**Kick-off: aisle sprayer for the growers' co-operative**

The co-operative's growers spray cherry tomatoes by hand, dragging a hose and breathing the mist. They want a self-driving four-wheel electric cart that sprays both sides of an aisle. We plan 50 a year, at a works cost of about €9,000 each.

**Where it works**
- No wider than 660 mm or taller than 2.1 m. It must turn round on the 2.2 m path at the row ends.
- Floors are trodden earth, level to 5 degrees sideways. One front wheel may stand 35 mm above the other.
- Trailer ramps rise 12 degrees. It must climb them fully loaded, and stay put if power fails.
- Mist and mud reach everything. Vents stay open during spraying.

**What it does**
- Carries 100 litres of liquid. The deck takes 160 kg in all.
- Sprays at 0.5 m/s and travels at 0.8 m/s or more.
- Delivers at least 4 L/min to the crop at up to 40 bar, on leaves from 0.75 to 1.5 m high. Each side shuts off separately. The spray band shifts 100 mm as plants grow.
- Drives for four hours on one charge.

**People**
- Growers work nearby. Touching someone, ahead or behind, must stop it from spraying speed before anything rigid strikes them. Stops may not depend on software.

**Handling**
- Dry mass under 200 kg. The pumping equipment, under 40 kg, must lift off for use elsewhere. The co-operative's mechanic has hand tools only.

**Must fit**
- The co-operative's stock wheels: 4.00-8, 400 mm over the tyre and 110 mm wide, four M10 on an 80 mm circle.
- Its 24 V chargers and G1/4 spray fittings.

We are a small farm-machinery shop: sheet metal, welding and general machining. The budget pays for one simple mould and no dies, and we have two welders.

# The design

**Turning inside 2.2 metres**

The row-end path decides the steering. With a 750 mm wheelbase and front wheels locked at 40 degrees, the cart turns about a point 0.89 m off its centreline, and its front corner sweeps a radius of almost 1.5 m. That is too much. Driving the two sides against each other turns it about its middle. The farthest point is then the corner of the rear bumper, 975 mm back and 290 mm out, so it sweeps a circle of 2.03 m.

Skidding costs torque. I expect 277 kg with a full tank, centred about 105 mm behind the middle, which puts 870 N on each rear wheel. With grip of 0.6, and 0.84 of it acting along the tyre, a rear wheel needs 0.84 × 0.6 × 870 × 0.2 = 88 N m.

**A drive inside each wheel**

Body-mounted motors with chains would put open chains in mud, and the front pair would have to follow a moving axle. A hub motor without gears would have to make the whole 88 N m itself. I use a frameless 24 V motor of 2.4 N m, a bought 45:1 planetary reducer and a spring-applied brake, stacked partly inside the rim.

- Rated torque is 2.4 × 45 × 0.9 = 97 N m, and peak is 202 N m. The reducer is good for 100 and 250.
- Top speed is 2,000 / 45 × π × 0.4 / 60 = 0.93 m/s.
- Two 32005 taper roller bearings carry the hub. The tyre's centre plane lies about 10 mm from their common shoulder, so the wheel's weight barely levers on them.

Housings are turned from aluminium bar. The motor flange and end shield start as laser-cut plate. All four drives share their made pieces, so 50 carts give batches of 200, or 250 for the hubs with their spares, which helps the cost aim without castings.

**Keeping four tyres on the ground**

A rigid frame would lift a driven wheel on uneven earth. Springs at each wheel would need guides and room between tyre and body. Instead the whole front axle rocks 5 degrees each way on a central lengthwise pin, which gives 480 × sin 5° = 42 mm between the wheels. Two dampers with bump stops end the travel.

The pin is 30 mm thick and runs in bronze bushes. At peak torque, with their lugs caught so that they can't slip, the front tyres push 2 × 202 / 0.2 = 2,020 N at the ground, 235 mm below it, which makes 475 N m. The weight on the axle adds about 50. At the pin's shoulder that gives 525,000 / 2,630 = 200 MPa. S235 would leave little margin, so the pin is S355. That sum leaves out the notch, as the shoulder is drawn without a radius: the radius, room for it in the bush's flange, and the pin's fatigue life have to be worked out before release.

**Frame and closed body**

The frame is welded from 30 × 30 × 2 square tube. Bolted aluminium profile would be lighter, but each joint needs brackets and screws, and the wheel plates need a stiff root. Thin steel tube suits our welders and the price. Sheets and plates are laser-cut, so a change costs no tool.

The body is 317 mm wide over its panels and fits between the tyres. It has a bonded roof, foam-sealed aluminium panels and sealed sockets. The 25.6 V, 50 Ah battery stands low between the axles. It slides out to the left between the tyres once the panel, two leads, one stop and the clamp are off.

**Making 40 bar for four hours**

Ten tips of 0.46 L/min take 4.6 L/min. At 40 bar that is 307 W of water power, about 440 W at a pump motor. Four hours would need 1.76 kWh, more than the whole 1.28 kWh battery. A stock 2.2 kW petrol engine therefore drives the pump, and the battery feeds the cart's drives and controls.

Three 18 mm plungers with 16 mm stroke at 1,029 rpm move 12.6 L/min. What the nozzles don't use returns and stirs the tank. A belt at 3.5:1 with a 60 mm small pulley would need a 210 mm large one. Gears of 28 and 98 teeth do it on 63 mm centres, in a case milled from aluminium that bolts to the engine's standard flange. Head and manifold are milled brass, and the valve cartridges are bought.

Engine and pump sit in a tubular frame with two grips. One screw and one hand knob hold it to its platform.

**Tank and nozzle mast**

The tank is our one mould. Rotational moulding needs only a simple shell, where blow moulding would need a dear tool for 50 pieces. Inside it is about 454 × 570 × 474 mm, some 120 litres to the brim. It stands behind the pump and is strapped to the side rails. A sump and cock drain it through the deck.

Under a 2.1 m ceiling the mast needs no telescope. A fixed 50 mm post reaches 1,905 mm with its plug. Two stainless pipes carry nozzles from 680 to 1,660 mm high and hang from a carriage that slides 116 mm and clamps by a knob. Two solenoid valves feed the sides separately.

**Stopping near people**

Two stop buttons, the front hoop's switch and the rear bumper lie in one hard-wired loop. It drops drive torque, the main contactor, the brake supply, the valves and the ignition. The brakes hold 4 × 1.5 × 45 / 0.2 = 1,350 N at the tyres. On 337 kg that gives 4 m/s², and I allow 50 ms for relay and brakes.

**Looms, assembly and service**

Motor and encoder cables loop freely from each drive to sockets in the end walls, so the front ones can follow the rocking axle. Left and right plugs have different pole counts. Frame, axle and deck are welded and coated first. Then come the wall sockets, axle, drives, battery, control tray and roof, followed by deck, sensor bar, mast, tank and pump. Hoses, wheels and panels close the job. Each drive comes off its plate with four bolts, once its wheel is off and two plugs are pulled.

**Check against the brief**

- Width: met, 600 mm of 660. Height: met, 1,905 mm of 2,100.
- Turning: 2.03 m by geometry, so the path is wide enough and leaves about 80 mm a side. Turning, also on soft earth, is to be tested. With a full tank a rear wheel needs 88 N m, or 104 if all its grip acts along the tyre; with the whole 160 kg aboard I expect 112 to 134. All but the 88 are above the rated 97 and within the peak, so such turns must be short; how short has to be worked out from the motors' heating.
- Uneven floor: met, 42 mm against 35.
- Mist and mud: to be tested on the sealed body and drives.
- Exhaust: missed, and the level in the aisles is to be tested. The engine relies on the vents staying open, and people work nearby. A carbon monoxide alarm on the mast must open the stop loop at the workplace limit; its supply and its contact in the loop have to be worked out. If it trips with the vents open, the pump must go electric, with more battery, and the masses of cart and pump set must be worked out again.
- Self-driving: to be tested. A depth camera in the front bar and a computer in the body steer the cart.
- Side slope: to be tested. I expect it to overturn at 16 to 18 degrees with a full tank, so it belongs on level floors.
- Ramp: met. 337 kg on 12 degrees pulls 687 N, against 1,350 N of brakes and 1,940 N of rated drive.
- Tank and deck load: met, 100 litres and 160 kg. All 160 kg midway between the posts, 524 mm apart, would bend the two top rails to 785 × 524 / 4 / 1,865 = 55 MPa, against 235 for their steel.
- Speed: met, 0.93 m/s against 0.8. The current limit allows full rated torque only up to about 0.25 m/s.
- Spray: 4.6 L/min at 40 bar by calculation, to be tested. The 116 mm shift, against 100, and separate sides: met. Nozzle heights: met at 680 to 1,660 mm. With the carriage right up, the lowest nozzle stands at 779 mm, so leaves at 750 then rely on the spread of its spray.
- Four hours: to be tested. I estimate 250 W, so about five hours.
- Touch stop behind: missed in part. From 0.5 m/s the cart needs 56 mm, so 45 mm of overtravel would fall 11 short. The bumper has 70, a quarter more than the 56 because the 50 ms is a guess. Its contacts open within 20 mm and its face stands 92 mm behind the rear stop button, so all of the overtravel is clear of that. At 150 mm deep and only 40 high it may fold up or down instead of being squeezed, so its stop from 0.5 m/s is to be tested. The controller also holds reversing to 0.3 m/s, which needs under 30 mm. The bumper's underside is 617 mm up, so it doesn't feel someone crouching. A second bumper must sit lower down, yet clear the ramps; its height, its carriers and its place in the stop loop have to be worked out.
- Touch stop ahead: missed. At 0.5 m/s the cart needs 56 mm, and the hoop leaves 42 after its switch opens. That covers about 0.4 m/s at a low obstacle. A tall one meets tyres or sensor bar after about 23 mm, enough for 0.27 m/s. The hoop is also only 422 mm wide, so the outer 84 mm of each front tyre has no touch stop. The camera must slow the cart near people, and that is software. The hoop must span both tyres, reach down to feet and leave the same 70 mm before anything rigid once its switch opens; its clearance on ramps has to be worked out.
- Stops without software: met for the two buttons. Missed in one case for hoop and bumper: to creep off an obstacle, the controller can have either bridged for 2 s at most. A spring-return switch, held by someone at the cart, must do that instead of the controller; its place and its circuit on the control board have to be worked out.
- Dry mass: to be weighed. The first budget was 154 kg, and the pieces add up to about 177.
- Pump set: to be weighed, 26 to 30 kg expected. It lifts off once screw, knob, two hose unions and the ignition lead are undone. The return hose has a pinched clip, so its pipe is pulled out of the tank with it and the hose tie is cut.
- Stock wheels and G1/4: met, with four M10 on 80 mm in each hub and G1/4 threads on the delivery cock and valve block. Hand tools: met for taking off wheels, drives, battery and axle. The hub bearings inside a drive need a press, so each cart comes with a complete spare hub, which six screws hold. 24 V chargers: to be tested, since they must suit a lithium iron phosphate battery.
- Cost: not costed. Shared drives, laser-cut steel, a stock engine and a single mould serve it; the spare hub adds to it. The parts list has to be priced against the €9,000 before release.

The model that follows doesn't have the radius at the pin's shoulder, the carbon monoxide alarm, the lower rear bumper, the wider hoop or the held switch called for above. It can't be released without them. Its parts list also leaves out the spare hub, which must be made and packed with each cart.

design.py (build123d, millimetres) builds the pieces and their assembly, and ends with product, the parts list, where each made piece names the folder of its shop programs. Its other words: bodies: what moves as one, the first standing still; joins: how the copies of a body hold; joints: a tree, each at 0 in the pose drawn; stops: copies that meet at the end of a range; loops: pins that close a linkage; couples: gears, screws, belts and cables; followers: pushed along until they touch; rolls: how it runs on the floor; springs: their two ends; order: each copy with the way it comes from, and how far; show: about six seconds of the product at work; along: threaded on before the wire is fixed; slings: cloth or cord fast to two bodies; carries: the load of its use; yearly: how many are made in a year; spec: the ratings, loads, sizes and flows of such a product; drives: what moves each axis; tools: tool points with their payload; harnesses: wires and cables with their ends, holds and runs, cut to length; tolerances: datums, sizes and fits that matter, by piece. Part 1 of 7:

FILE: design.py
"""Greenhouse spraying robot: a four-wheel electric carrier with an engine pump set, a 100 litre tank and a nozzle mast."""
import math

from build123d import *


RIGHT, LEFT, BACK, FRONT, UP, DOWN = (1, 0, 0), (-1, 0, 0), (0, 1, 0), (0, -1, 0), (0, 0, 1), (0, 0, -1)
SIDES = (-1, 1)
CUT = Mode.SUBTRACT
GASKET_T, GASKET_FIT = 1, 0.8  # flat gaskets, free and squeezed


def polar(r, angle, start=(0, 0)):
    return start[0] + r * math.cos(math.radians(angle)), start[1] + r * math.sin(math.radians(angle))


def ring_of(diameter, count, start=0):
    """Points on a bolt circle."""
    return [polar(diameter / 2, start + k * 360 / count) for k in range(count)]


def stepped(start, *steps, edge=0.5, bore=False):
    """Outline (diameter, z) of a shaft or bore from its steps (diameter, z of its far end), with a lead-in chamfer on each edge."""
    way, out, z = -1 if bore else 1, [], start
    for k, (d, end) in enumerate(steps):
        before = way * (d - steps[k - 1][0]) / 2 if k else math.inf
        after = way * (d - steps[k + 1][0]) / 2 if k + 1 < len(steps) else math.inf
        out += [(d - 2 * way * edge, z), (d, z + edge)] if before > edge else [(d, z)]
        out += [(d, end - edge), (d - 2 * way * edge, end)] if after > edge else [(d, end)]
        z = end
    return out


# ---- Vehicle
TYRE_D, TYRE_W, BEAD_D, RIM_W = 400, 110, 202, 62  # 4.00-8
LUGS, LUG_DEPTH = 50, 7
TRACK = 480
WHEELBASE = 750
AXLE_Y, AXLE_Z = WHEELBASE / 2, TYRE_D / 2
PLATE_T = 8
HALF = 154  # half the chassis' width, between the wheel plates
DRIVE_X = HALF + PLATE_T

# ---- Wheel drive; z runs outward from the wheel plate's inner face
MOTOR_TORQUE, MOTOR_PEAK, MOTOR_RPM, MOTOR_AMPS = 2.4, 5, 2000, 26  # N m; the peak is what the driver's 55 A give
RATIO, EFFICIENCY = 45, 0.9
SHIELD_T, FLANGE_W, FLANGE_H, FLANGE_T = PLATE_T, 174, 148, 8
FLANGE_Z = SHIELD_T + FLANGE_T
FLANGE_BOLTS = [(x, y) for x in (-73, 73) for y in (-60, 60)]
SPIGOT_D, SPIGOT_Z, GROOVE_D = 90, 6, 78.6
DRIVE_D, PILOT_D, PILOT_H, TIE_THREAD_L = 110, 70, 2, 16
TIE_SCREWS, CAP_SCREWS, BRAKE_SCREWS, WHEEL_BOLTS = ring_of(98, 6), ring_of(105, 4, 45), ring_of(58, 3), ring_of(80, 4, 45)
ENCODER_POSTS, ENCODER_Z, ENCODER_BOARD = [(-36, 8), (36, 8)], -30, (86, 32)
MOTOR_LEAD, MOTOR_LEAD_HOLE, SIGNAL_LEAD = (0, -37), 12, (28, -25)  # both cable glands lie under the axle
MOTOR_CABLE_D, SIGNAL_CABLE_D = 8.3, 5.4  # round jackets, on which the glands and plugs seal
STATOR_D, STATOR_BORE, STACK, STACK_Z, WINDING = 85, 63, 23, 15.5, 5.5
ROTOR_D, ROTOR_BORE = 61.8, 51
BRAKE_D, BRAKE_L, BRAKE_DISC_D = 66, 25, 50
CAP_L, CAP_D, CAP_BORE = 38, 114, 96
CAP_FLUTES, FLUTE_D, FLUTE_L = ring_of(CAP_D + 2, 4), 10, 30
RELEASE_AT, RELEASE_D, RELEASE_GROOVE, RELEASE_STUB = (0, 38), 8, (5.6, 1 - CAP_L, 3 - CAP_L), (6, 1.5, 9)  # the stub: diameter, its flat from the axis, length
ROTOR_BEARING, ROTOR_BEARING_Z = (10, 22, 6, 13.8), (2, 45.5)  # 6900: bore, outside, width, inner ring
HUB_BEARING, HUB_SHOULDER = (25, 47, 15, 11.5), (96, 99)  # taper rollers 32005, back to back: bore, outside, width, outer ring's width
HUB_CONES = (HUB_SHOULDER[0] - HUB_BEARING[2], HUB_SHOULDER[1] + HUB_BEARING[2])
ROTOR_SEAT, HUB_SEAT = ROTOR_BEARING[1] + 0.01, HUB_BEARING[1] - 0.04  # the rotor's outer rings slide in H7 seats; the hub's stay tight in aluminium up to 90 C
HUB_SEAL, SEAL_LEAD = (35, 52, 7), (32, 2.6)  # DIN 3760, with its lead-in on the shaft
REDUCER_Z, NOSE_Z, NOSE_FLANGE_Z, SEAL_Z, HUB_FLANGE_Z, HUB_FACE_Z = 52, 80, 90, 118, 126, 136
NOSE_END = SEAL_Z + HUB_SEAL[2]
HUB_HEX, HUB_HEX_Z, HUB_NOTCH = 21, (64.5, 76.5), 10
HUB_HEX_PLAY = 0.15  # off the shaft's flats, which are greased: the reducer's carrier floats on them
SHIM_T = 1  # DIN 988, chosen for 0 to 0.05 of end play
HUB_GROOVE = (23.9, HUB_CONES[0] - SHIM_T - 1.3, HUB_CONES[0] - SHIM_T)  # DIN 471 25 x 1.2
SUN_FLAT, SUN_Z = 3, (54, 62)
BRAKE_KEY, BRAKE_KEY_Z, BRAKE_KEY_R = (2, 2, 8), -5, 2.8  # DIN 6885; its floor lies this far from the axis
HOUSING_OUT = stepped(SPIGOT_Z + 0.2, (SPIGOT_D - 0.05, FLANGE_Z), (DRIVE_D, REDUCER_Z), (PILOT_D - 0.04, REDUCER_Z + PILOT_H))
HOUSING_IN = stepped(SPIGOT_Z + 0.2, (STATOR_D + 0.05, STACK_Z + STACK), (82.6, ROTOR_BEARING_Z[1]), (ROTOR_SEAT, ROTOR_BEARING_Z[1] + ROTOR_BEARING[2] + 0.2), (18, REDUCER_Z + PILOT_H), bore=True, edge=0.3)
NOSE_OUT = stepped(NOSE_Z, (DRIVE_D, NOSE_FLANGE_Z), (66, NOSE_END), edge=1)
NOSE_IN = stepped(NOSE_Z, (PILOT_D, NOSE_Z + PILOT_H), (HUB_SEAT, HUB_SHOULDER[0]), (40, HUB_SHOULDER[1]), (HUB_SEAT, SEAL_Z), (HUB_SEAL[1], NOSE_END), bore=True)
CAP_OUT, CAP_IN = stepped(-CAP_L, (CAP_D, -GASKET_FIT)), stepped(4 - CAP_L, (CAP_BORE, -GASKET_FIT), bore=True)[2:]
MAGNET, MAGNET_Z, HOLDER_Z, HOLDER_PIN = (6, 2.5), -27.5, -21, (4, 3)  # a brass holder keeps the magnet 4 mm off the steel shaft
MAGNET_HOLDER = stepped(MAGNET_Z, (7.9, HOLDER_Z), (HOLDER_PIN[0] - 0.04, HOLDER_Z + HOLDER_PIN[1]), edge=0.2)
ROTOR_SHAFT = stepped(HOLDER_Z, (7.99, 1), (10.01, SHIELD_T), (13, STACK_Z - 2), (ROTOR_BORE - 0.03, STACK_Z + STACK + 2), (54, 43), (13, ROTOR_BEARING_Z[1]), (10.01, 52.5), (7.99, SUN_Z[1]), edge=0.3)
HUB_SHAFT = (stepped(HUB_HEX_Z[0], (25.01, HUB_CONES[1]))[:2] + [(25.01, HUB_CONES[1]), (SEAL_LEAD[0], HUB_CONES[1]), (HUB_SEAL[0], HUB_CONES[1] + SEAL_LEAD[1])]
             + stepped(SEAL_Z, (HUB_SEAL[0], HUB_FLANGE_Z), (98, HUB_FACE_Z), (49.9, HUB_FACE_Z + 4))[2:])

# ---- Chassis, of square tube
TUBE, TUBE_WALL, TUBE_R = 30, 2, 3
RAIL_X = HALF - TUBE / 2
FLOOR_Z, CHASSIS_TOP = 150, 590
BODY_Y, BULKHEAD_T = 277, 3
WEEP_HOLES = [(0, y) for y in (-225, -140, 0, 225)]
POST_Y, STRUT_Y, STRUT_Z = BODY_Y - TUBE / 2, 455, 290
INNER_W = 2 * (HALF - TUBE)
POST_L, POST_Z = CHASSIS_TOP - FLOOR_Z - 2 * TUBE, (CHASSIS_TOP + FLOOR_Z) / 2
STRUT_L = CHASSIS_TOP - TUBE - STRUT_Z
ROOF_T, ROOF_Z, ROOF_LIP = 1.5, CHASSIS_TOP - 0.5, 29
PANEL_T, PANEL_EDGE, PANEL_SCREW_Z, PANEL_SCREW_Y, PANEL_SEAL_T = 2.5, 4, (425, 545), 85, 3
HATCH_Y, HATCH_Z, HATCH_LAP, INFILL_T = 173, 404, 20, 2  # the panels, and battery and tray behind them, come out between and over the tyres
INFILL = (BODY_Y - TUBE - HATCH_Y + HATCH_LAP, HATCH_Z + HATCH_LAP - FLOOR_Z - TUBE)
INFILL_AT = (BODY_Y - TUBE - INFILL[0] / 2, FLOOR_Z + TUBE + INFILL[1] / 2)
INFILL_SCREWS = [((HATCH_LAP - INFILL[0]) / 2, s * 80) for s in SIDES]
RIVET_HOLE, RIVET_HEAD = 6, 2  # closed rivet nuts M4; their heads stop the panel, so that its seal is squeezed by a third
PANEL_SCREWS = ([(s * POST_Y, z) for s in SIDES for z in PANEL_SCREW_Z] + [(s * (INFILL_AT[0] + y), INFILL_AT[1] + z) for s in SIDES for y, z in INFILL_SCREWS]
                + [(s * PANEL_SCREW_Y, z) for z in (FLOOR_Z + TUBE / 2, CHASSIS_TOP - TUBE / 2) for s in SIDES])
M23, M12, SOCKET_BACK = (25, 20, 18), (16, 11, 12), 12  # panel sockets: thread in the wall, mouth, height
M12_HOLE = M12[0] + 0.3
MOTOR_SOCKET_AT, ENCODER_SOCKET_AT = (85, 232), (58, 254)
BAR_SOCKET_AT, IGNITION_SOCKET_AT, HOOP_SOCKET_AT, USB_HOLE = (-44, 490), (-44, 545), (44, 545), (-12, 500)
VALVE_SOCKET_AT, STOP_SOCKET_AT = (-106, 535), (106, 535)
SWITCH_PLATE_H, SWITCH_PLATE_LIP, SWITCH_Y = 90, 15, 35  # isolator and charging socket face out of the right side, between the tyres
SWITCH_Z = HATCH_Z + HATCH_LAP - SWITCH_PLATE_H / 2
SWITCH_WINDOW, SWITCH_SEAL_W, SWITCH_SCREW_Y = (130, 56), 12, 86
ISOLATOR_DEPTH, CHARGE_DEPTH = 36, 27
ISOLATOR_STUDS = [(-15, 8), (15, 8), (0, -13)]  # battery, drive, charge
TRAY_W, TRAY_T, TRAY_Z = 244, 5, 463
TRAY_SCREW_X, TRAY_BEARER_Y, TRAY_L, LINER_T = 110, POST_Y - TUBE, 486, 2  # the looms pass the tray's ends
TRAY_BEARER_Z = TRAY_Z - TRAY_T - RIVET_HEAD - TUBE / 2
BATTERY, BATTERY_Z = (168, 260, 210), FLOOR_Z + TUBE  # group 24; it stands level with the sill
BATTERY_TOP = BATTERY_Z + BATTERY[2]
BATTERY_POLE, CLAMP_ROD_Y, CLAMP_T = (-55, 95), 138, 5
POLE_D, POLE_H = 18, 8
RUNNER_Y, RUNNER_T = (105, 150), 2.5
BATTERY_STOP, BATTERY_STOP_T, BATTERY_STOP_L = 25, 3, 280
BATTERY_STOP_X, BATTERY_SCREW = BATTERY[0] / 2 + 0.5, (99, 128)
FUSE_SCREW_X, STUD_X = 36, 15
DRIVER, DRIVER_Y, DRIVER_SCREW_X = (140, 76, 30), (-158, 62), 76
PHASE_SOCKET, SIGNAL_SOCKET, FEED_SOCKET, BUS_SOCKET = (52, 14), (52, -14), (14, 0), (-18, 0)
BOARD, BOARD_AT, BOARD_LIFT = (124, 108), (-54, -48), 10
BOARD_HOLES = [(x, y) for x in (-57, 57) for y in (-49, 49)]
COMPUTER, COMPUTER_AT, COMPUTER_SCREW_Y = (96, 80, 34), (62, -48), 46
CONTACTOR_AT, CONTACTOR_H, CONTACTOR_SCREW_X = (32, 150), 44, 35
EARTH_BAR_AT, EARTH_BAR_SCREW_Y, EARTH_STUDS = (-42, 152), 40, (-22, 0, 22)
LOGIC_FUSE_AT = (-90, 140)
LOOM_BAR_X, LOOM_BAR_Y, LOOM_BAR_LIFT, LOOM_BAR_T = 114, (-108, 12, 116), 70, 3
LOOM_TIE_X, SIDE_TIE_X, TIE_MOUNT, TIE_MOUNT_Z = 62, 98, (25, 5), (375, 435)
FORK_TIE_Z, HOOP_TIE_AT = 490, (130, 515)
LOOM_POSTS = [(s * LOOM_BAR_X, y) for y in LOOM_BAR_Y for s in SIDES]
COMPUTER_FEED, COMPUTER_USB = (-34, 8), (-28, -24)
TRAY_UNIT_SCREWS = ([(s * DRIVER_SCREW_X, y) for y in DRIVER_Y for s in SIDES] + [(COMPUTER_AT[0], COMPUTER_AT[1] + s * COMPUTER_SCREW_Y) for s in SIDES]
                    + [(CONTACTOR_AT[0] + s * CONTACTOR_SCREW_X, CONTACTOR_AT[1]) for s in SIDES] + [(EARTH_BAR_AT[0], EARTH_BAR_AT[1] + s * EARTH_BAR_SCREW_Y) for s in SIDES]
                    + [(LOGIC_FUSE_AT[0] + s * 14, LOGIC_FUSE_AT[1]) for s in SIDES])
BOARD_POSTS = [(BOARD_AT[0] + x, BOARD_AT[1] + y) for x, y in BOARD_HOLES]

# ---- Rocking front axle
PIVOT_Z, PIVOT_TUBE, PIVOT_TUBE_WALL, PIVOT_TUBE_R, PIVOT_TUBE_L = 235, 90, 3, 5, 102
WEB_Y, AXLE_T = -320, 6  # the web's rear face
SHELF_Z = PIVOT_Z + PIVOT_TUBE / 2
AXLE_TUBE_Z = SHELF_Z + 7  # a closed section behind the web takes the wheels' torque
BOSS_L, BUSH = 92, (30, 38, 30, 46, 4)  # bore, outside, length, flange, its thickness
BOSS_OUT, BOSS_IN = stepped(0, (54, BOSS_L)), stepped(0, (BUSH[1], BOSS_L), bore=True)
PIVOT_PLATE_Y = (-BODY_Y + PLATE_T, -177)
PIN_Y = -BODY_Y - BULKHEAD_T
PIVOT_PIN = stepped(-108, (34.8, 0), (48, 36), (BUSH[0] - 0.08, 136.3), edge=1)  # pressing closes the bushes by 0.04
PIVOT_CAP = stepped(0, (52, 7))
ROCK = 5  # degrees each way
DAMPER_Y, DAMPER_Z, DAMPER_L, DAMPER_BUMP = -348, 335, 200, 11.5
LUG_W, LUG_REACH = 44, 55

# ---- Deck
DECK_FRONT, DECK_REAR = -465, 825
END_RAIL_W, END_RAIL_H, END_RAIL_T, END_RAIL_LIP = 600, 86, 2, 13
RAIL_SCREWS = [(x, z) for x in (-87.5, 0, 87.5) for z in (18, 76)]
RAIL_PLATE_T = 5
FRAME_L, FRAME_Y = DECK_REAR - DECK_FRONT - 2 * (END_RAIL_T + RAIL_PLATE_T), (DECK_FRONT + DECK_REAR) / 2
BEARER_L = 590
BEARER_Y = (FRAME_Y - (FRAME_L - TUBE) / 2, -POST_Y, 0, POST_Y, 480, 690, FRAME_Y + (FRAME_L - TUBE) / 2)
DECK_BOLT_Y, FOOT_BOLT_Y, FOOT_BOLT_X = (BEARER_Y[0], BEARER_Y[5]), BEARER_Y[5:], 75
CRUSH_D, CRUSH_WALL = 14, 2.5  # tubes that carry the bolts' force through the hollow sections: knocked into drilled holes, welded and dressed flush
DECK_BOLTS, FOOT_BOLTS = [(s * RAIL_X, y) for y in DECK_BOLT_Y for s in SIDES], [(s * FOOT_BOLT_X, y) for y in FOOT_BOLT_Y for s in SIDES]
DECK_W, DECK_T = 524, 1.5
DECK_Z = CHASSIS_TOP + TUBE + DECK_T
SIDE_RAIL_D, SIDE_RAIL_X = 20, 283
SIDE_RAIL_Z = CHASSIS_TOP + TUBE + SIDE_RAIL_D / 2
EYE_D, EYE_WALL, EYE_L, EYE_X = 20, 3, 36, (-286, 0, 286)
DECK_GROMMETS, DECK_HOLE = [(-100, 570), (190, 745)], 25  # they pass an M12 plug

# ---- Sensor bar, guard hoop and loudspeaker
BAR_W, BAR_H, BAR_D, BAR_T = 452, 72, 65, 1.5
BAR_Y, BAR_Z = -572, 549  # the middle of its front face
BAR_BACK_Y, BAR_BACK_T = BAR_Y + BAR_D, 2
BAR_SCREWS_Z, BAR_SCREW_DEPTH = (-18, 18), 50
BAR_BOLTS = [(s * 178, z) for s in SIDES for z in (-18, 18)]
WINDOW, WINDOW_Z, CAMERA_SCREW_X = (90, 22), 7, 65
CAMERA, CAMERA_HOLE_X, PANE = (94, 25, 25), 22.5, (100, 32, 1.5)
CAMERA_DEPTH = BAR_T + PANE[2] + CAMERA[2]
BUTTON_X, BUTTON_DEPTH, BUTTON_HOLE = 199, 32, 22.3
BAR_ENTRY_X, LEAD_HOLE = -70, 10
HOOP_D, HOOP_W, HOOP_R, HOOP_LEG, HOOP_SLOPE, HOOP_Y, HOOP_Z = 12, 410, 20, 190, 33, -600, 397
HOOP_REACH, HOOP_SWING = 210, 20  # the hoop is the front bumper: 30 N swing it, 8 mm open the stop loop, and it yields 50
HOOP_PIVOT = polar(HOOP_REACH, HOOP_SLOPE, (HOOP_Y, HOOP_Z))
HOOP_PIN, HOOP_BUSH, HOOP_WASHER_T = (10, 10), (12, 18, 1), 2  # the shoulder and its length; the bush, its flange and that one's thickness
LEVER_X, LEVER_T, LEVER_W, LEVER_L = (HOOP_W + HOOP_D) / 2, 6, 24, 52
CAM_R, CAM_LIFT, CAM_RAMP = 40, 3.5, 30
HOOP_STOP, SPRING_ARM, SPRING_SPAN, SPRING_SLOPE = (34, 50), 35, 116, 15  # the stop's radius and bearing from the pivot
HOOP_POST_D, HOOP_POST_L, HOOP_POST_NECK = 8, 26, (6, 13, 23)
HOOP_POST = stepped(0, (HOOP_POST_D, HOOP_POST_L))
SPRING_X, SPRING_D, SPRING_WIRE, SPRING_COILS, SPRING_FREE = 202, 14, 1.6, 32, 74  # 45 N each hold the hoop up with three times its weight
SPRING_L = SPRING_SPAN + HOOP_POST_NECK[0]
SPRING_ENDS = [(0, SPRING_ARM), polar(SPRING_SPAN, SPRING_SLOPE, (0, SPRING_ARM))]
LIMIT, LIMIT_HOLES, ROLLER_D = (30, 16, 72), [(36, -10), (36, 10)], 12  # the hoop's switch; length and holes count from its roller's tip
BRACKET_X, BRACKET_T = LEVER_X + HOOP_PIN[1] - 0.5, 3
SPEAKER, SPEAKER_AT = (112, 116, 70), (-96, -522, 439)
STIRRUP_W, STIRRUP_T, STIRRUP_SCREW_X = 24, 2, 30

# ---- Rear stop button and bumper
STATION, STATION_Z, STATION_SCREW_X, STATION_PLATE_T, STATION_PORT = (68, 44), 900, 40, 4, (14, 46, 18)
BUMPER, BUMPER_Z, BUMPER_SCREW_X = (580, 40, 150), 47, (-250, -130, 130, 250)

# ---- Pump set
PLATFORM_W, PLATFORM_Z, PLATFORM_T, PLATFORM_FOOT, PLATFORM_L = 344, 651, 3, 50, 300
PLATFORM_SCREWS = [(sx * 202, sy * 125) for sx in SIDES for sy in SIDES]
CRADLE_D, CRADLE_WALL, CRADLE_Y, CRADLE_L = 22, 1.5, -278, 204
CRADLE_HALF, CRADLE_H, CRADLE_LEAN, CRADLE_R, HANDLE_R = 233, 210, 5, 85, 45
PAD_D, PAD_H, PAD_FREE, PAD_X = 50, 10, 11, 92
CRADLE_Z = PLATFORM_Z + PAD_H + CRADLE_D / 2
HANDLE_X = CRADLE_HALF + CRADLE_H * math.tan(math.radians(CRADLE_LEAN))
BASE_W, BASE_T, BASE_LIP, FRAME_BOLT_X = 220, 3, 18, 15
BASE_Z = CRADLE_Z + CRADLE_D / 2 + BASE_T
CLIP_W, CLIP_T, FRONT_CLIP, REAR_CLIP = 26, (4, 3), (50, -137), (-135, 62)  # their screws, from the middle of the frame
CLIP_PLAY, CLIP_PAD, CLIP_PAD_FIT, CLIP_PAD_Y, LOCK_WASHER_T = 0.5, (14, 2), 1.7, (-99, CRADLE_L / 2), 1.8  # the clips bear on rubber
REAR_CLIP_W = 2 * (-REAR_CLIP[0] - BASE_W / 2 - CLIP_PLAY)  # its edge lies beside the base plate
SHAFT_HEIGHT = 100
PUMP_AT = (-106, -280, BASE_Z + SHAFT_HEIGHT)  # the middle of the pump's crankshaft
MODULE, PINION_TEETH, GEAR_TEETH, BACKLASH = 1, 28, 98, 0.06
GEAR_CENTRES = MODULE * (PINION_TEETH + GEAR_TEETH) / 2
CASE_X, CASE_Y, CASE_Z, CASE_STEP = 53, (-70, 30), 36, (-40, -24)
ROOM_X, ROOM_Z, ROOM_Y, ROOM_R = 39.2, 29, -33, 8.5
GEAR_CASE_D, GEAR_CASE_L, COVER_T = 124, 29, 7
COVER_BORE = 29  # the covers bear on the bearings' outer rings only
PINION_CASE_D, GEAR_CASE_WALL, GEAR_CASE_FLOOR, GEAR_CASE_EAR = 64, 11, 8, 24
GEAR_BOLT_R = (GEAR_CASE_D - GEAR_CASE_WALL) / 2
GEAR_CASE_BOLTS = [polar(GEAR_BOLT_R, s * a) for a in (80, 130) for s in SIDES] + [(54, s * 35) for s in SIDES] + [(GEAR_CENTRES + (PINION_CASE_D - GEAR_CASE_WALL) / 2, 0)]
DOWELS, GEAR_BOLT_DEPTH = [polar(GEAR_BOLT_R, s * 105) for s in SIDES], 15
DOWEL_D, DOWEL_L = 5, 12  # they keep the gears' centres
ENGINE_FACE, ENGINE_PILOT, ENGINE_THREADS, ENGINE_THREAD_L = 8, (41.3, 3), ring_of(92, 4, 45), 15  # SAE J609 flange A: a pilot recess and four M8 about the crank
STUB_D, STUB_L, STUB_SHOULDER, STUB_THREAD_L = 15, 50, 5, 18  # the stock keyed shaft, from the flange's face, with M6 in its end
ENGINE_SCREWS = [(GEAR_CENTRES + x, y) for x, y in ENGINE_THREADS]
ENGINE_AT = (PUMP_AT[0] + CASE_X + COVER_T + GEAR_CASE_L - ENGINE_FACE, PUMP_AT[1] + GEAR_CENTRES, PUMP_AT[2])
ENGINE_FEET = [(x, y) for y in (-139, 15) for x in (38, 118)]
CYLINDER_X, CYLINDER_TILT = 56, 17
SIDE_SCREWS, SIDE_THREAD_L = [(y, z) for y in (-19, 19) for z in (-19, 19)], 15.5  # tapped through the wall
BACK_SCREWS, BACK_T = [(x, z) for x in (-45.5, 45.5) for z in (-29, 29)], 5
LID_Y, BREATHER_Z = CASE_Y[1] + GASKET_FIT + BACK_T, 22
CRANK_BEARING, CRANK_BEARING_X = (17, 35, 10, 22.8), 45  # 6003
CRANK_SEAT = CRANK_BEARING[1] - 0.01
STATIONS, PHASES = (-30, 0, 30), (0, 120, 240)
THROW, CRANK_PIN_D, CRANK_PIN_W, CRANK_FILLET, WEB_D = 8, 15.96, 10, 0.8, 34
GEAR_X, GEAR_W, GEAR_BORE, GEAR_KEY, GEAR_KEY_R = 63, 14, 14, (5, 5, 12), 4  # DIN 6885
GEAR_HOLES, GEAR_HOLE_D = ring_of(60, 6, 30), 22
PINION_W, PINION_HUB, PINION_KEY, PINION_KEY_R = 15, 25, (5, 5, 30), 4.5  # DIN 6885
PINION_L = STUB_L - STUB_SHOULDER + 0.5  # the end screw clamps it against the shaft's shoulder
PINION_X = CASE_X + COVER_T + GEAR_CASE_L - STUB_SHOULDER - PINION_L
PINION_TEETH_Z = GEAR_X + (GEAR_W - PINION_W) / 2 - PINION_X
SHAFT_CAP_D, SHAFT_CAP_BORE, SHAFT_CAP_L = 32, 28, 24
SHAFT_CAP = stepped(-SHAFT_CAP_L, (SHAFT_CAP_D + 3, 0), (SHAFT_CAP_D - 0.05, COVER_T))
CRANK_GROOVE = (13.4, GEAR_X + GEAR_W, GEAR_X + GEAR_W + 1.1)  # DIN 471 14 x 1
CRANKSHAFT = stepped(-55, (17.01, -CRANK_BEARING_X), (21, -43), (WEB_D, 43), (21, CRANK_BEARING_X), (17.01, GEAR_X), (GEAR_BORE - 0.01, 80))
ROD_L, ROD_T, BIG_END, BIG_END_D, ROD_SCREW_Y, WRIST_D = 40, 8, (11, 31), 16, 12, 6
CAP_LIP, OIL_HOLE = (2, 2.5), 2  # the cap's two lips register on the rod's flanks, and the pair is bored together
CAP_PLAY, CAP_BAND = 0.05, 0.02  # off the rod's width, and what each width is held to; the cap lies against the marked flank when bored and when fitted
PLUNGER_D, PLUNGER_ENDS, FORK_W, FORK_DEPTH = 18, (-7, 47), 8.2, 14  # its ends from the wrist pin; its fork guides the rod
PLUNGER = stepped(PLUNGER_ENDS[0], (PLUNGER_D - 0.04, PLUNGER_ENDS[1]))
PACKING_D, OIL_SEAL_Y, GLAND_Y, PACKING_Y = 26, -56, -62, -72
PACKING_L, PACKING_ROOM, CHAMBER_D = 5.7, 6.3, 22  # ISO 5597 housing 18 x 26 x 6.3; the gap round the plunger passes as much as the suction port
PACKING_SPREAD = 0.5  # the free lips stand so far beyond plunger and bore
GLAND_D, LANTERN = 28, (25, 2, 6)  # a shoulder in the case takes the packing's thrust; the groove leads drips to the drain
GLAND_OUT = stepped(0, (GLAND_D - 0.1, GLAND_Y - CASE_Y[0] - 0.1), (PACKING_D - 0.04, GLAND_Y - PACKING_Y), edge=0.3)
GLAND_IN = stepped(0, (18.2, GLAND_Y - PACKING_Y), bore=True, edge=0.3)
HEAD_X, HEAD_Y, HEAD_Z, TOWER_Z, TOWER_D, VALVE_Y, INLET_X, INLET_Z = 46, -104, 24, 41, 28, -88, -56, 30
HEAD_BOLTS = [(x, z) for x in (-15, 15) for z in (-17, 17)]
VALVE_D, VALVE_L, VALVE_PLAY, VALVE_Z, VALVE_GROOVE = 15, 12, 0.2, 13, (12, 2, 4.7)
PLUG_THREAD, VALVE_WAY, SEAT_CONE = 18, 17, (23.3, 25)  # M18 x 1: the valve's O-ring clears thread and gallery, and a cone leads it into its seat
SEAT_LEAD = (0.52, 0.9)  # the same lead-in at the delivery valves
GALLERY_D, SUCTION_D = 8, 9.8
G14, G14_PITCH, G14_DEPTH = 13.157, 1.337, 9  # G1/4 ports
G12, G34, G12_PITCH = 20.955, 26.441, 1.814  # G1/2 and G3/4
MANIFOLD_Y, MANIFOLD_H, MANIFOLD_R, OUTLET_Y, EAR_T = -134, 23, 10, -123, 14
PLUG_HEX, PLUG_HEX_Z, PLUG_RELIEF, PLUG_DEPTH = 19, 1.5, (16.6, -2, 0), 9.5
NOSE_D, NOSE_BORE, NOSE_WINDOW, NOSE_WINDOW_Z = 12, 8, 5, -12.5
VALVE_PLUG = stepped(VALVE_Z + VALVE_L + VALVE_PLAY - TOWER_Z - 1.5, (NOSE_D, -9), (PLUG_THREAD, 0), (24, 6))
BEARING_COVER_OUT = stepped(0, (68, COVER_T))
BEARING_COVER_IN = stepped(0, (35, 2.3), (COVER_BORE, 3.5), bore=True, edge=0.3)[:-2] + [(COVER_BORE, 3.5)]  # the crank has 0.3 of end float
REGULATOR_X, COCK_X, STRAINER_X = -14, -39, -28  # each from the port that carries it
GAUGE_PORT, GAUGE_ELBOW, SNUBBER_L = (22, 54), (40, 20), 36  # from the regulator's axis and inlet; the elbow's reach and rise
GAUGE_D, GAUGE_H, BEZEL_T, DIAL_D, DIAL_Z, POINTER_SPINDLE = 49, 35.5, 0.5, 45, 30, 1.5
RETURN_WAY, SUCTION_WAY = (-0.8, 0, 0.6), (-0.28, 0, 0.96)
HOSE_D, HOSE_BORE, LINE_D, LINE_BORE = 22, 16, 14, 8.5
BITE = 0.6  # a tail is so much wider than its hose's bore, and a clip so much narrower than its outside
SPIGOT_L, UNION_NUT, FERRULE = 11, (-9, 5), (8, 30)  # a swaged union, from the end of the threaded spigot that it seals on
SUCTION_SPIGOT, TAP_STEM = 33, 16
SPRAY_BAR = 40  # at most; the pump moves 12.6 L/min at 1030 rpm, the ten tips take 4.6, and the rest stirs the tank

# ---- Tank
TANK_W, TANK_H, TANK_R, TANK_EDGE, TANK_WALL = 464, 484, 50, 32, 5
TANK_L, TANK_Y = 580, 245
WAIST_Z, WAIST_H, WAIST_DEPTH, WAIST_BLEND, BRIDGE_X, BRIDGE_W = 292, 44, 12, 12, 66, 24
MOUTH_AT, MOUTH_D, NECK_D, NECK_H, NECK_LUG_Z = (-50, 15), 214, 240, 22, 11
LUG_SPAN, LUG_T, LUG_RAMP, LUG_STOP, LID_TURN = 60, 4, (36, 2), 4, 57  # the lid's bayonet; it turns from stop to stop
LID_GAP, LID_SEAL = 2.5, (218, 226, 3.5)
RETURN_PORT, SUCTION_PORT, PORT_D = (-114, -185), (-132, -238), 24
SUMP_AT, SUMP_D, SUMP_DEPTH, OUTLET_HOLE = (-60, 115), 80, 24, 21.5  # the sump hangs through the deck, behind the body
OUTLET_SEAL_FIT, DRAIN_COCK_Z, DRAIN_DROP = 1.6, -8, 32
TANK_TOP = DECK_Z + TANK_H
STRAP_Y, STRAP_W, STRAP_T = (105, 420), 35, 1.5
STOP, STOP_T, STOP_L = 20, 3, 200
STOP_Y = TANK_L / 2 - TANK_EDGE + math.sqrt(TANK_EDGE ** 2 - (TANK_EDGE - STOP) ** 2)

# ---- Mast
MAST, MAST_WALL, MAST_R, MAST_Y, MAST_TOP, SPLICE_Z = 50, 2, 4, 775, 1900, 1485
FOOT_T, FOOT_W = 8, 190
MAST_Z = DECK_Z + FOOT_T
SPLICE_W, SPLICE_H, SPLICE_BOLT_X, SPLICE_T, SPLICE_EAR_T, SLEEVE, SLEEVE_L = 88, 50, 35, 5, 6, 45, 240
PIPE_D, PIPE_WALL, PIPE_X, PIPE_Z, PIPE_L = 16, 1.5, 61, 665, 1100
NIPPLE_L, NIPPLE_RELIEF, NIPPLE_BORE = 15, (11.2, -5.5, -3), 8  # each pipe is drained and flushed through a capped G1/4 nipple at its foot
NIPPLE = stepped(-NIPPLE_L, (G14, NIPPLE_RELIEF[2]), (PIPE_D - 0.4, 0))
NIPPLE_IN = [(NIPPLE_BORE, -NIPPLE_L), (NIPPLE_BORE, -2.5), (PIPE_D - 2 * PIPE_WALL, 0)]
FLUSH_CAP = (-3, 8)  # from the nipple's end
NOZZLE_PITCH, NOZZLE_TOP, NOZZLES = 245, 1660, 5
NOZZLE_Z = [NOZZLE_TOP - k * NOZZLE_PITCH for k in range(NOZZLES)]
FEED_Z, FEED_TURN = 1697, 230  # the inlet's bearing from the nozzles' side
FEED_KNEE, FEED_SLOPE = 22, (1, 0, -1)  # its tail points down at 45 degrees
STAY_D, STAY_X, STAY_TOP, STAY_CLAMP_Z = 12, 38, 1342, (1329, 800)
STAY_WALL, STAY_THREAD_L, STAY_CLAMP_H = 2.5, 15, 18
STAY_CLAMP_BORES = ((0, PIPE_D + 1), (STAY_X - PIPE_X, STAY_D + 0.1))
LIFT = (MAST_Z - PIPE_Z + NIPPLE_L - FLUSH_CAP[0], STAY_CLAMP_Z[1] - STAY_CLAMP_H / 2 - NOZZLE_Z[-1] - 12)  # from the pipes' caps on the foot to the lowest nozzles under their guides
CARRIAGE_Z, CARRIAGE_H, CARRIAGE_W, CARRIAGE_T, SADDLE_T = 1755, 60, 150, 5, 3
PRESSURE_PAD_T = 4
SADDLE_DEPTH = MAST + PRESSURE_PAD_T + 0.8
CARRIAGE_BOLTS = [(x, z) for x in (-41, 41) for z in (-21, 21)]
KNOB_Z, PIPE_CLAMP_Z, PIPE_CLAMP = 10, -12, (24, 24)  # heights from the carriage's middle
VALVES_Y, VALVE_BLOCK, VALVE_SCREW_X, VALVE_SCREW_Y, VALVE_X = 622, (120, 60, 30), 68, 15, 22
COIL_Y, COIL_H = -12, 44


# ---------------------------------------------------------------- Features, used inside a BuildPart

def at(x=0, y=0, z=0, up=UP, along=None):
    """A place: the piece's z points along up, its x along along."""
    return Location(Plane((x, y, z), x_dir=along or (RIGHT if abs(up[0]) < 1e-9 else None), z_dir=up))


def block(x0, x1, y0, y1, z0, z1, r=0, about=None, mode=Mode.ADD):
    """A box between its faces; r rounds all edges, or those along the axis about."""
    with BuildPart(mode=Mode.PRIVATE) as box:
        with Locations(((x0 + x1) / 2, (y0 + y1) / 2, (z0 + z1) / 2)):
            Box(abs(x1 - x0), abs(y1 - y0), abs(z1 - z0))
        if r:
            fillet(box.edges().filter_by(about) if about else box.edges(), r)
    add(box.part, mode=mode)


def rod(d, a, b, mode=Mode.ADD):
    a, b = Vector(a), Vector(b)
    with Locations(Plane((a + b) / 2, z_dir=b - a)):
        Cylinder(d / 2, (b - a).length, mode=mode)


def disc(d, z0, z1, mode=Mode.ADD):
    rod(d, (0, 0, z0), (0, 0, z1), mode)


def holes(d, points, z0, z1):
    with Locations(*points):
        disc(d, z0, z1, CUT)


def hexagon(flats, z0, z1, mode=Mode.ADD):
    with BuildSketch(Plane.XY.offset(z0), mode=Mode.PRIVATE) as section:
        RegularPolygon(flats / 2, 6, major_radius=False)
    add(Solid.extrude(section.sketch.face(), (0, 0, z1 - z0)), mode=mode)


def turned(outside, inside=None, mode=Mode.ADD):
    """A body of revolution about z, from outlines of (diameter, z)."""
    inside = inside or [(0, outside[0][1]), (0, outside[-1][1])]
    with BuildSketch(Plane.XZ, mode=Mode.PRIVATE) as section:
        Polygon(*[(d / 2, z) for d, z in outside + inside[::-1]], align=None)
    add(Solid.revolve(section.sketch.face(), 360, Axis.Z), mode=mode)


def countersinks(d, head, points, top, bottom=0):
    with Locations(*points):
        turned([(d, bottom), (d, top - (head - d) / 2), (head, top)], mode=CUT)


def outline(corners, plane=Plane.XY):
    """A face from corners (x, y) or (x, y, radius)."""
    with BuildSketch(mode=Mode.PRIVATE) as sketch:
        Polygon(*[c[:2] for c in corners], align=None)
        for x, y, r in (c for c in corners if len(c) > 2):
            fillet(sketch.vertices().sort_by_distance((x, y, 0))[0], r)
    return plane * sketch.sketch.face()


def prism(corners, start, end, plane=Plane.XY, mode=Mode.ADD):
    extrude(outline(corners, plane.offset(start)), end - start, dir=plane.z_dir, mode=mode)


def oblong(x0, x1, y0, y1, r=2):
    return [(x0, y0, r), (x1, y0, r), (x1, y1, r), (x0, y1, r)]


def mirrored(half):
    """The whole outline from its right half."""
    return half + [(-c[0], *c[1:]) for c in half[::-1]]


def folded(line, t, r=None):
    """Corners of a sheet's section: the metal lies to the left of the line, and square bends have the inside radius r."""
    r = r or t
    ways = [(Vector(b) - Vector(a)).normalized() for a, b in zip(line, line[1:])]
    near, far = [], []
    for k, (x, y) in enumerate(line):
        beside = ways[max(k - 1, 0):k + 1]
        radii = [(), ()] if len(beside) == 1 else [(r + t,), (r,)][::1 if beside[0].cross(beside[1]).Z > 0 else -1]
        near.append((x, y, *radii[0]))
        far.append((x - t * sum(w.Y for w in beside), y + t * sum(w.X for w in beside), *radii[1]))
    return near + far[::-1]


def square_tube(length, size=TUBE, wall=TUBE_WALL, r=TUBE_R):
    for half, radius, mode in ((size / 2, r, Mode.ADD), (size / 2 - wall, r - wall, CUT)):
        block(-half, half, -half, half, -length / 2, length / 2, radius, Axis.Z, mode)


def keyseat(key, floor, z):
    """A seat for a parallel key on the +x side of a shaft along z."""
    with BuildSketch(Plane((floor, 0, z), x_dir=UP, z_dir=RIGHT), mode=Mode.PRIVATE) as seat:
        SlotOverall(key[2], key[0])
    extrude(seat.sketch, key[1], mode=CUT)


def swept(path, d, bore=0):
    with BuildSketch(Plane(path @ 0, z_dir=path % 0), mode=Mode.PRIVATE) as section:
        Circle(d / 2)
        if bore:
            Circle(bore / 2, mode=CUT)
    sweep(section.sketch, path)


def barb(d, start, way, length):
    rod(d + BITE, start, Vector(start) + Vector(way) * length)


def swage(d, bore, start, end):
    """A hose tail along z, with its ferrule swaged down on the hose."""
    turned([(d + 2.5, start), (d + 2.5, end)], [(0, start), (0, end), (bore + BITE, end), (bore + BITE, start + 2), (d - BITE, start + 2), (d - BITE, end)])


def tap_seat():
    """The bore in a cock's side for the stem of its handle; z = 0 is its mouth."""
    turned([(11.1, -5), (11.1, -2.95), (8.1, -2.95), (8.1, 1)], mode=CUT)


def stud(d, rings=1):
    """A terminal stud on z = 0, with its nut over the cable lugs."""
    disc(d, 0, 2 * rings + d + 1)
    hexagon(1.6 * d, 2 * rings, 2 * rings + 0.8 * d)


# ---------------------------------------------------------------- Standard parts

KEYS = {3: 2.5, 4: 3, 5: 4, 6: 5, 8: 6, 10: 8}
HEXAGONS = {4: (7, 2.8, 3.2), 5: (8, 3.5, 4.7), 6: (10, 4, 5.2), 8: (13, 5.3, 6.8), 10: (16, 6.4, 8.4)}  # flats, bolt head, nut
CLINCH = {4: (5.4, 7.9, 2), 5: (6.4, 8.7, 2), 6: (8.75, 11, 4)}  # hole, body, height


def make_cap_screw(d, length):
    with BuildPart() as screw:
        head = {3: 5.5, 4: 7, 5: 8.5, 6: 10, 8: 13}[d]
        turned([(d, -length), (d, 0), (head, 0), (head, 0.9 * d), (head - 0.2 * d, d)])
        hexagon(KEYS[d], 0.45 * d, d, CUT)
    return screw.part


def make_button_screw(d, length):
    with BuildPart() as screw:
        head, high = {3: 5.7, 4: 7.6, 5: 9.5, 6: 10.5}[d], 0.55 * d
        turned([(d, -length), (d, 0), (head, 0), (head, 0.15 * high), (0.85 * head, 0.55 * high), (0.45 * head, high)])
        hexagon({3: 2, 4: 2.5, 5: 3, 6: 4}[d], 0.4 * high, high, CUT)
    return screw.part


def make_sunk_screw(d, length):
    with BuildPart() as screw:
        turned([(d, -length), (d, -0.62 * d), (2.24 * d, 0)])
        hexagon(0.6 * d, -0.4 * d, 0, CUT)
    return screw.part


def make_hex_bolt(d, length):
    with BuildPart() as bolt:
        disc(d, -length, 0)
        hexagon(HEXAGONS[d][0], 0, HEXAGONS[d][1])
    return bolt.part


def make_shoulder_screw():
    """ISO 7379; its shoulder stands on z = 0."""
    d, length = HOOP_PIN
    with BuildPart() as screw:
        turned([(8, -13), (8, 0), (d - 0.02, 0), (d - 0.02, length), (16, length), (16, length + 6.4), (14.8, length + 7)])
        hexagon(5, length + 2.8, length + 7, CUT)
    return screw.part


def make_set_screw(d, length):
    with BuildPart() as screw:
        disc(d, -length, 0)
        hexagon(d / 2, -2, 0, CUT)
    return screw.part


def make_nut(d, flats=None, high=None):
    with BuildPart() as nut:
        hexagon(flats or HEXAGONS[d][0], 0, high or HEXAGONS[d][2])
        Hole(d / 2)
    return nut.part


def make_lock_nut(d):
    flats, _, high = HEXAGONS[d]
    with BuildPart() as nut:
        hexagon(flats, 0, high)
        turned([(0.94 * flats, high), (0.8 * flats, high + max(0.3 * d, 1.8))])
        Hole(d / 2)
    return nut.part


def make_rivet_nut():
    """Swollen to its hole; the collar that folds behind the wall is left out"""
    with BuildPart() as nut:
        turned([(RIVET_HOLE - 0.8, -13), (RIVET_HOLE, -12.6), (RIVET_HOLE, 0), (9, 0), (9, RIVET_HEAD)], [(0, -13), (0, -12.3), (4, -12.3), (4, -5.5), (4.7, -5.5), (4.7, RIVET_HEAD)])
    return nut.part


def make_clinch_nut(d):
    hole, body, high = CLINCH[d]
    with BuildPart() as nut:
        turned([(hole, -0.9), (hole, 0), (body, 0), (body, high)], [(d, -0.9), (d, high)])
    return nut.part


def make_round(d, z0, z1, bore=0):
    """A plain pin, rod, magnet, washer or sleeve."""
    with BuildPart() as piece:
        disc(d, z0, z1)
        if bore:
            disc(bore, z0, z1, CUT)
    return piece.part


def make_inner_ring(bearing):
    return make_round(bearing[3], 0, bearing[2], bearing[0])


def make_outer_ring(bearing):
    return make_round(bearing[1], 0, bearing[2], bearing[3] + 0.1)


def make_taper_cup():
    """Its back lies on z = 0."""
    _, outside, _, wide = HUB_BEARING
    with BuildPart() as cup:
        turned([(outside, 0), (outside, wide)], [(37.5, 0), (44.1, wide)])
    return cup.part


def make_taper_cone():
    """The inner ring with its rollers, drawn as their envelope"""
    bore, _, wide, cup = HUB_BEARING
    with BuildPart() as cone:
        turned([(37.4, 0), (44, cup), (37, cup + 1.5), (37, wide)], [(bore, 0), (bore, wide)])
    return cone.part


def make_lip_seal(shaft, outside, wide):
    """Its open side faces +z."""
    with BuildPart() as seal:
        turned([(outside, 0), (outside, wide), (outside - 2.4, wide), (outside - 3, 2)], [(shaft + 0.6, 0), (shaft, wide - 1.5), (shaft, wide - 0.5), (shaft + 2.4, wide - 0.5), (shaft + 3.4, 2)])
    return seal.part


def make_o_ring(bore, cord):
    with BuildPart() as ring:
        Torus((bore + cord) / 2, cord / 2)
    return ring.part


def make_circlip(groove, outside, t):
    with BuildPart() as clip:
        disc(outside, 0, t)
        disc(groove, 0, t, CUT)
        block(-1.2, 1.2, 0, outside, 0, t, mode=CUT)
    return clip.part


def make_key(key):
    with BuildPart() as piece:
        with BuildSketch():
            SlotOverall(key[2], key[0])
        extrude(amount=key[1])
    return piece.part


def make_standoff(length, d=3):
    with BuildPart() as post:
        hexagon({3: 5.5, 4: 7}[d], 0, length)
        disc(d, -6, 0)
        disc(d, length - 7, length, CUT)
    return post.part


def make_cable_gland(cable):
    """M16 x 1.5, tightened on its cable."""
    with BuildPart() as gland:
        turned([(16, -8), (16, 8), (19, 8), (19, 18), (14, 23)])
        hexagon(19, 0, 5)
        hexagon(19, 9, 16)
        disc(cable, -8, 23, CUT)
        disc(11.5, -8, 12, CUT)
    return gland.part


def socket_mouth(d, top):
    """The gap for a plug's shell, round the insert that holds the contacts."""
    turned([(d, top - 10), (d, top)], [(d - 3, top - 10), (d - 3, top)], CUT)


def make_panel_socket(thread, mouth, high):
    """A sealed round socket, put through the wall from inside; z = 0 is the wall's outer face."""
    with BuildPart() as body:
        turned([(thread - 2, -SOCKET_BACK), (thread - 2, -BULKHEAD_T - 4), (thread, -BULKHEAD_T - 4), (thread, 6), (thread - 2, 6), (thread - 2, high)])
        hexagon(thread + 3, -BULKHEAD_T - 4, -BULKHEAD_T)
        socket_mouth(mouth, high)
    return body.part


def make_tie_mount():
    """The tie passes under its bridge along x."""
    wide, high = TIE_MOUNT
    with BuildPart() as mount:
        block(-wide / 2, wide / 2, -wide / 2, wide / 2, 0, 1.5, 2, Axis.Z)
        block(-3, 3, -5, 5, 0, high)
        block(-3, 3, -3, 3, 1.5, high - 1.2, mode=CUT)
    return mount.part


def make_grommet(hole, bore, t):
    """It is pushed in from +z, by its tapered lip."""
    with BuildPart() as grommet:
        turned([(hole - 1, -3), (hole + 1.6, 0), (hole, 0), (hole, t), (hole + 5, t), (hole + 5, t + 2)], [(bore, -3), (bore, t + 2)])
    return grommet.part


def make_star_knob(d, thread, length):
    with BuildPart() as knob:
        turned([(thread, -length), (thread, 0), (0.38 * d, 0), (0.38 * d, 0.3 * d), (d, 0.36 * d), (d, 0.56 * d), (0.7 * d, 0.65 * d)])
        holes(0.3 * d, ring_of(1.12 * d, 7), 0, d)
    return knob.part


def make_pivot_bush():
    bore, outside, length, flange, t = BUSH
    with BuildPart() as bush:
        turned([(outside - 1.2, t - length), (outside + 0.05, t - length + 0.6), (outside + 0.05, 0), (flange, 0), (flange, t - 0.6), (flange - 1.2, t)], stepped(t - length, (bore, t), edge=0.6, bore=True))
    return bush.part

# ---------------------------------------------------------------- Wheel and its drive

def make_tyre():
    bead, crown, rim = BEAD_D / 2, TYRE_D / 2, RIM_W / 2

    def casing(depth, foot):
        """The tyre's body, so far under its tread."""
        shoulder, bulge = (crown - 11 - 0.8 * depth, 43 - 0.5 * depth), (152, TYRE_W / 2 - 0.25 * depth)
        with BuildPart(mode=Mode.PRIVATE) as body:
            with BuildSketch(Plane.XZ):
                with BuildLine():
                    ThreePointArc((shoulder[0], -shoulder[1]), (crown - depth, 0), shoulder)
                    for s in SIDES:
                        ThreePointArc((shoulder[0], s * shoulder[1]), (bulge[0], s * bulge[1]), (bead + 13, s * foot))
                    Polyline((bead + 13, -foot), (bead, -foot), (bead, foot), (bead + 13, foot))
                make_face()
            revolve(axis=Axis.Z)
        return body.part

    with BuildPart(mode=Mode.PRIVATE) as groove:  # one curved gap between two lugs
        with BuildSketch(Plane.YZ.offset(-crown - 1)):
            with BuildLine():
                ThreePointArc((-3, 4), (3, 24), (-5, 58))
                ThreePointArc((3, 4), (11, 24), (6, 58))
                Line((-3, 4), (3, 4))
                Line((-5, 58), (6, 58))
            make_face()
        extrude(amount=34, dir=RIGHT)
        with BuildSketch(Plane.XZ):
            with BuildLine():
                floor = ThreePointArc((crown - 30, -60), (crown - LUG_DEPTH, 0), (crown - 30, 60))
                Polyline(floor @ 0, (bead, -60), (bead, 60), floor @ 1)
            make_face()
        revolve(axis=Axis.Z, mode=CUT)
    with BuildPart() as tyre:
        add(casing(0, rim))
        with PolarLocations(0, LUGS, 1):
            add(groove.part, mode=CUT)
        with PolarLocations(0, LUGS, 1 + 180 / LUGS):
            add(groove.part.mirror(Plane.XY), mode=CUT)
        add(casing(LUG_DEPTH + 9, rim - 8), mode=CUT)
    return tyre.part


def make_rim():
    face, half = HALF + HUB_FACE_Z - TRACK / 2, RIM_W / 2
    with BuildPart() as rim:
        turned([(BEAD_D + 24, -half - 2), (BEAD_D + 24, -half), (BEAD_D, -half), (BEAD_D, half), (BEAD_D + 24, half), (BEAD_D + 24, half + 2)], [(BEAD_D - 4, -half - 2), (BEAD_D - 4, half + 2)])
        turned([(BEAD_D - 3, 18), (BEAD_D - 3, 21), (176, 21), (116, face + 3), (50, face + 3)], [(174, 18), (114, face), (50, face)])  # dished disc
        holes(11, WHEEL_BOLTS, face, face + 3)
        rod(8, (92, 0, 20), (86, 0, 46))  # valve
    return rim.part


def make_end_shield():
    """Carries the rotor's inner bearing, is the brake's friction face, and centres the drive in the wheel plate"""
    with BuildPart() as shield:
        disc(CAP_D, 0, SHIELD_T)
        holes(MOTOR_LEAD_HOLE, [MOTOR_LEAD], 0, SHIELD_T)
        disc(18, 0, SHIELD_T, CUT)
        disc(ROTOR_SEAT, ROTOR_BEARING_Z[0], SHIELD_T, CUT)
        turned([(SPIGOT_D, SPIGOT_Z), (SPIGOT_D, SHIELD_T)], [(GROOVE_D, SPIGOT_Z), (GROOVE_D, SHIELD_T)], CUT)
        holes(4, CAP_SCREWS, 0, SHIELD_T)
        holes(3, BRAKE_SCREWS + ENCODER_POSTS, 0, SHIELD_T)
        with Locations(at(z=SHIELD_T, up=DOWN)):
            countersinks(5.3, 11.2, TIE_SCREWS, SHIELD_T)
    return shield.part


def make_motor_flange():
    """Is clamped between end shield and motor housing, on the housing's spigot; its two milled faces set the rotor bearings' float"""
    with BuildPart() as flange:
        prism(oblong(-FLANGE_W / 2, FLANGE_W / 2, -FLANGE_H / 2, FLANGE_H / 2, 14), 0, FLANGE_T)
        disc(SPIGOT_D + 0.3, 0, FLANGE_T, CUT)
        holes(9, FLANGE_BOLTS, 0, FLANGE_T)
        holes(5.3, TIE_SCREWS, 0, FLANGE_T)
    return flange.part


def make_motor_housing():
    with BuildPart() as housing:
        turned(HOUSING_OUT, HOUSING_IN)
        holes(4.2, TIE_SCREWS, FLANGE_Z, REDUCER_Z)
        for z in (FLANGE_Z, REDUCER_Z - TIE_THREAD_L):
            holes(5, TIE_SCREWS, z, z + TIE_THREAD_L)
    return housing.part


def make_bearing_housing():
    with BuildPart() as nose:
        turned(NOSE_OUT, NOSE_IN)
        holes(5.3, TIE_SCREWS, NOSE_Z, NOSE_FLANGE_Z)
    return nose.part


def make_drive_cover():
    floor = 4 - CAP_L
    with BuildPart() as cover:
        turned(CAP_OUT, [(0, -CAP_L), (0, floor), (CAP_IN[0][0], floor), *CAP_IN])
        holes(4.5, CAP_SCREWS, -CAP_L, 0)
        holes(FLUTE_D, CAP_FLUTES, -CAP_L, FLUTE_L - CAP_L)
        holes(16, [MOTOR_LEAD, SIGNAL_LEAD], -CAP_L, floor)  # M16 x 1.5
        holes(RELEASE_D, [RELEASE_AT], -CAP_L, floor)
        countersinks(RELEASE_D, RELEASE_D + 1.2, [RELEASE_AT], floor, -CAP_L)
    return cover.part


def make_cover_gasket():
    with BuildPart() as gasket:
        add(make_round(CAP_D, 0, GASKET_T, CAP_BORE))
        holes(4.2, CAP_SCREWS, 0, GASKET_T)
    return gasket.part


def make_rotor_shaft():
    with BuildPart() as shaft:
        turned(ROTOR_SHAFT)
        disc(HOLDER_PIN[0], HOLDER_Z, HOLDER_Z + HOLDER_PIN[1] + 0.5, CUT)
        keyseat(BRAKE_KEY, BRAKE_KEY_R, BRAKE_KEY_Z)
        block(SUN_FLAT, 5, -5, 5, *SUN_Z, mode=CUT)
    return shaft.part


def make_magnet_holder():
    with BuildPart() as holder:
        turned(MAGNET_HOLDER)
        disc(MAGNET[0] + 0.1, MAGNET_Z, MAGNET_Z + MAGNET[1], CUT)
    return holder.part


def make_hub_shaft():
    with BuildPart() as shaft:
        turned(HUB_SHAFT)
        turned([(26, HUB_GROOVE[1]), (26, HUB_GROOVE[2])], [(HUB_GROOVE[0], z) for z in HUB_GROOVE[1:]], CUT)
        with BuildSketch(Plane.XY.offset(HUB_HEX_Z[0])):
            Circle(15)
            RegularPolygon((HUB_HEX - HUB_HEX_PLAY) / 2, 6, major_radius=False, mode=CUT)
        extrude(amount=HUB_HEX_Z[1] - HUB_HEX_Z[0], mode=CUT)
        holes(10, WHEEL_BOLTS, HUB_FLANGE_Z, HUB_FACE_Z)
        holes(HUB_NOTCH, TIE_SCREWS, HUB_FLANGE_Z, HUB_FACE_Z)  # the reducer's screws and their key pass here
    return shaft.part


def make_stator():
    with BuildPart() as stack:
        disc(STATOR_D, 0, STACK)
        disc(STATOR_BORE, 0, STACK, CUT)
        with PolarLocations(STATOR_BORE / 2, 18):
            block(-1.2, 1.2, -0.6, 0.6, 0, STACK, mode=CUT)  # slot mouths
    return stack.part
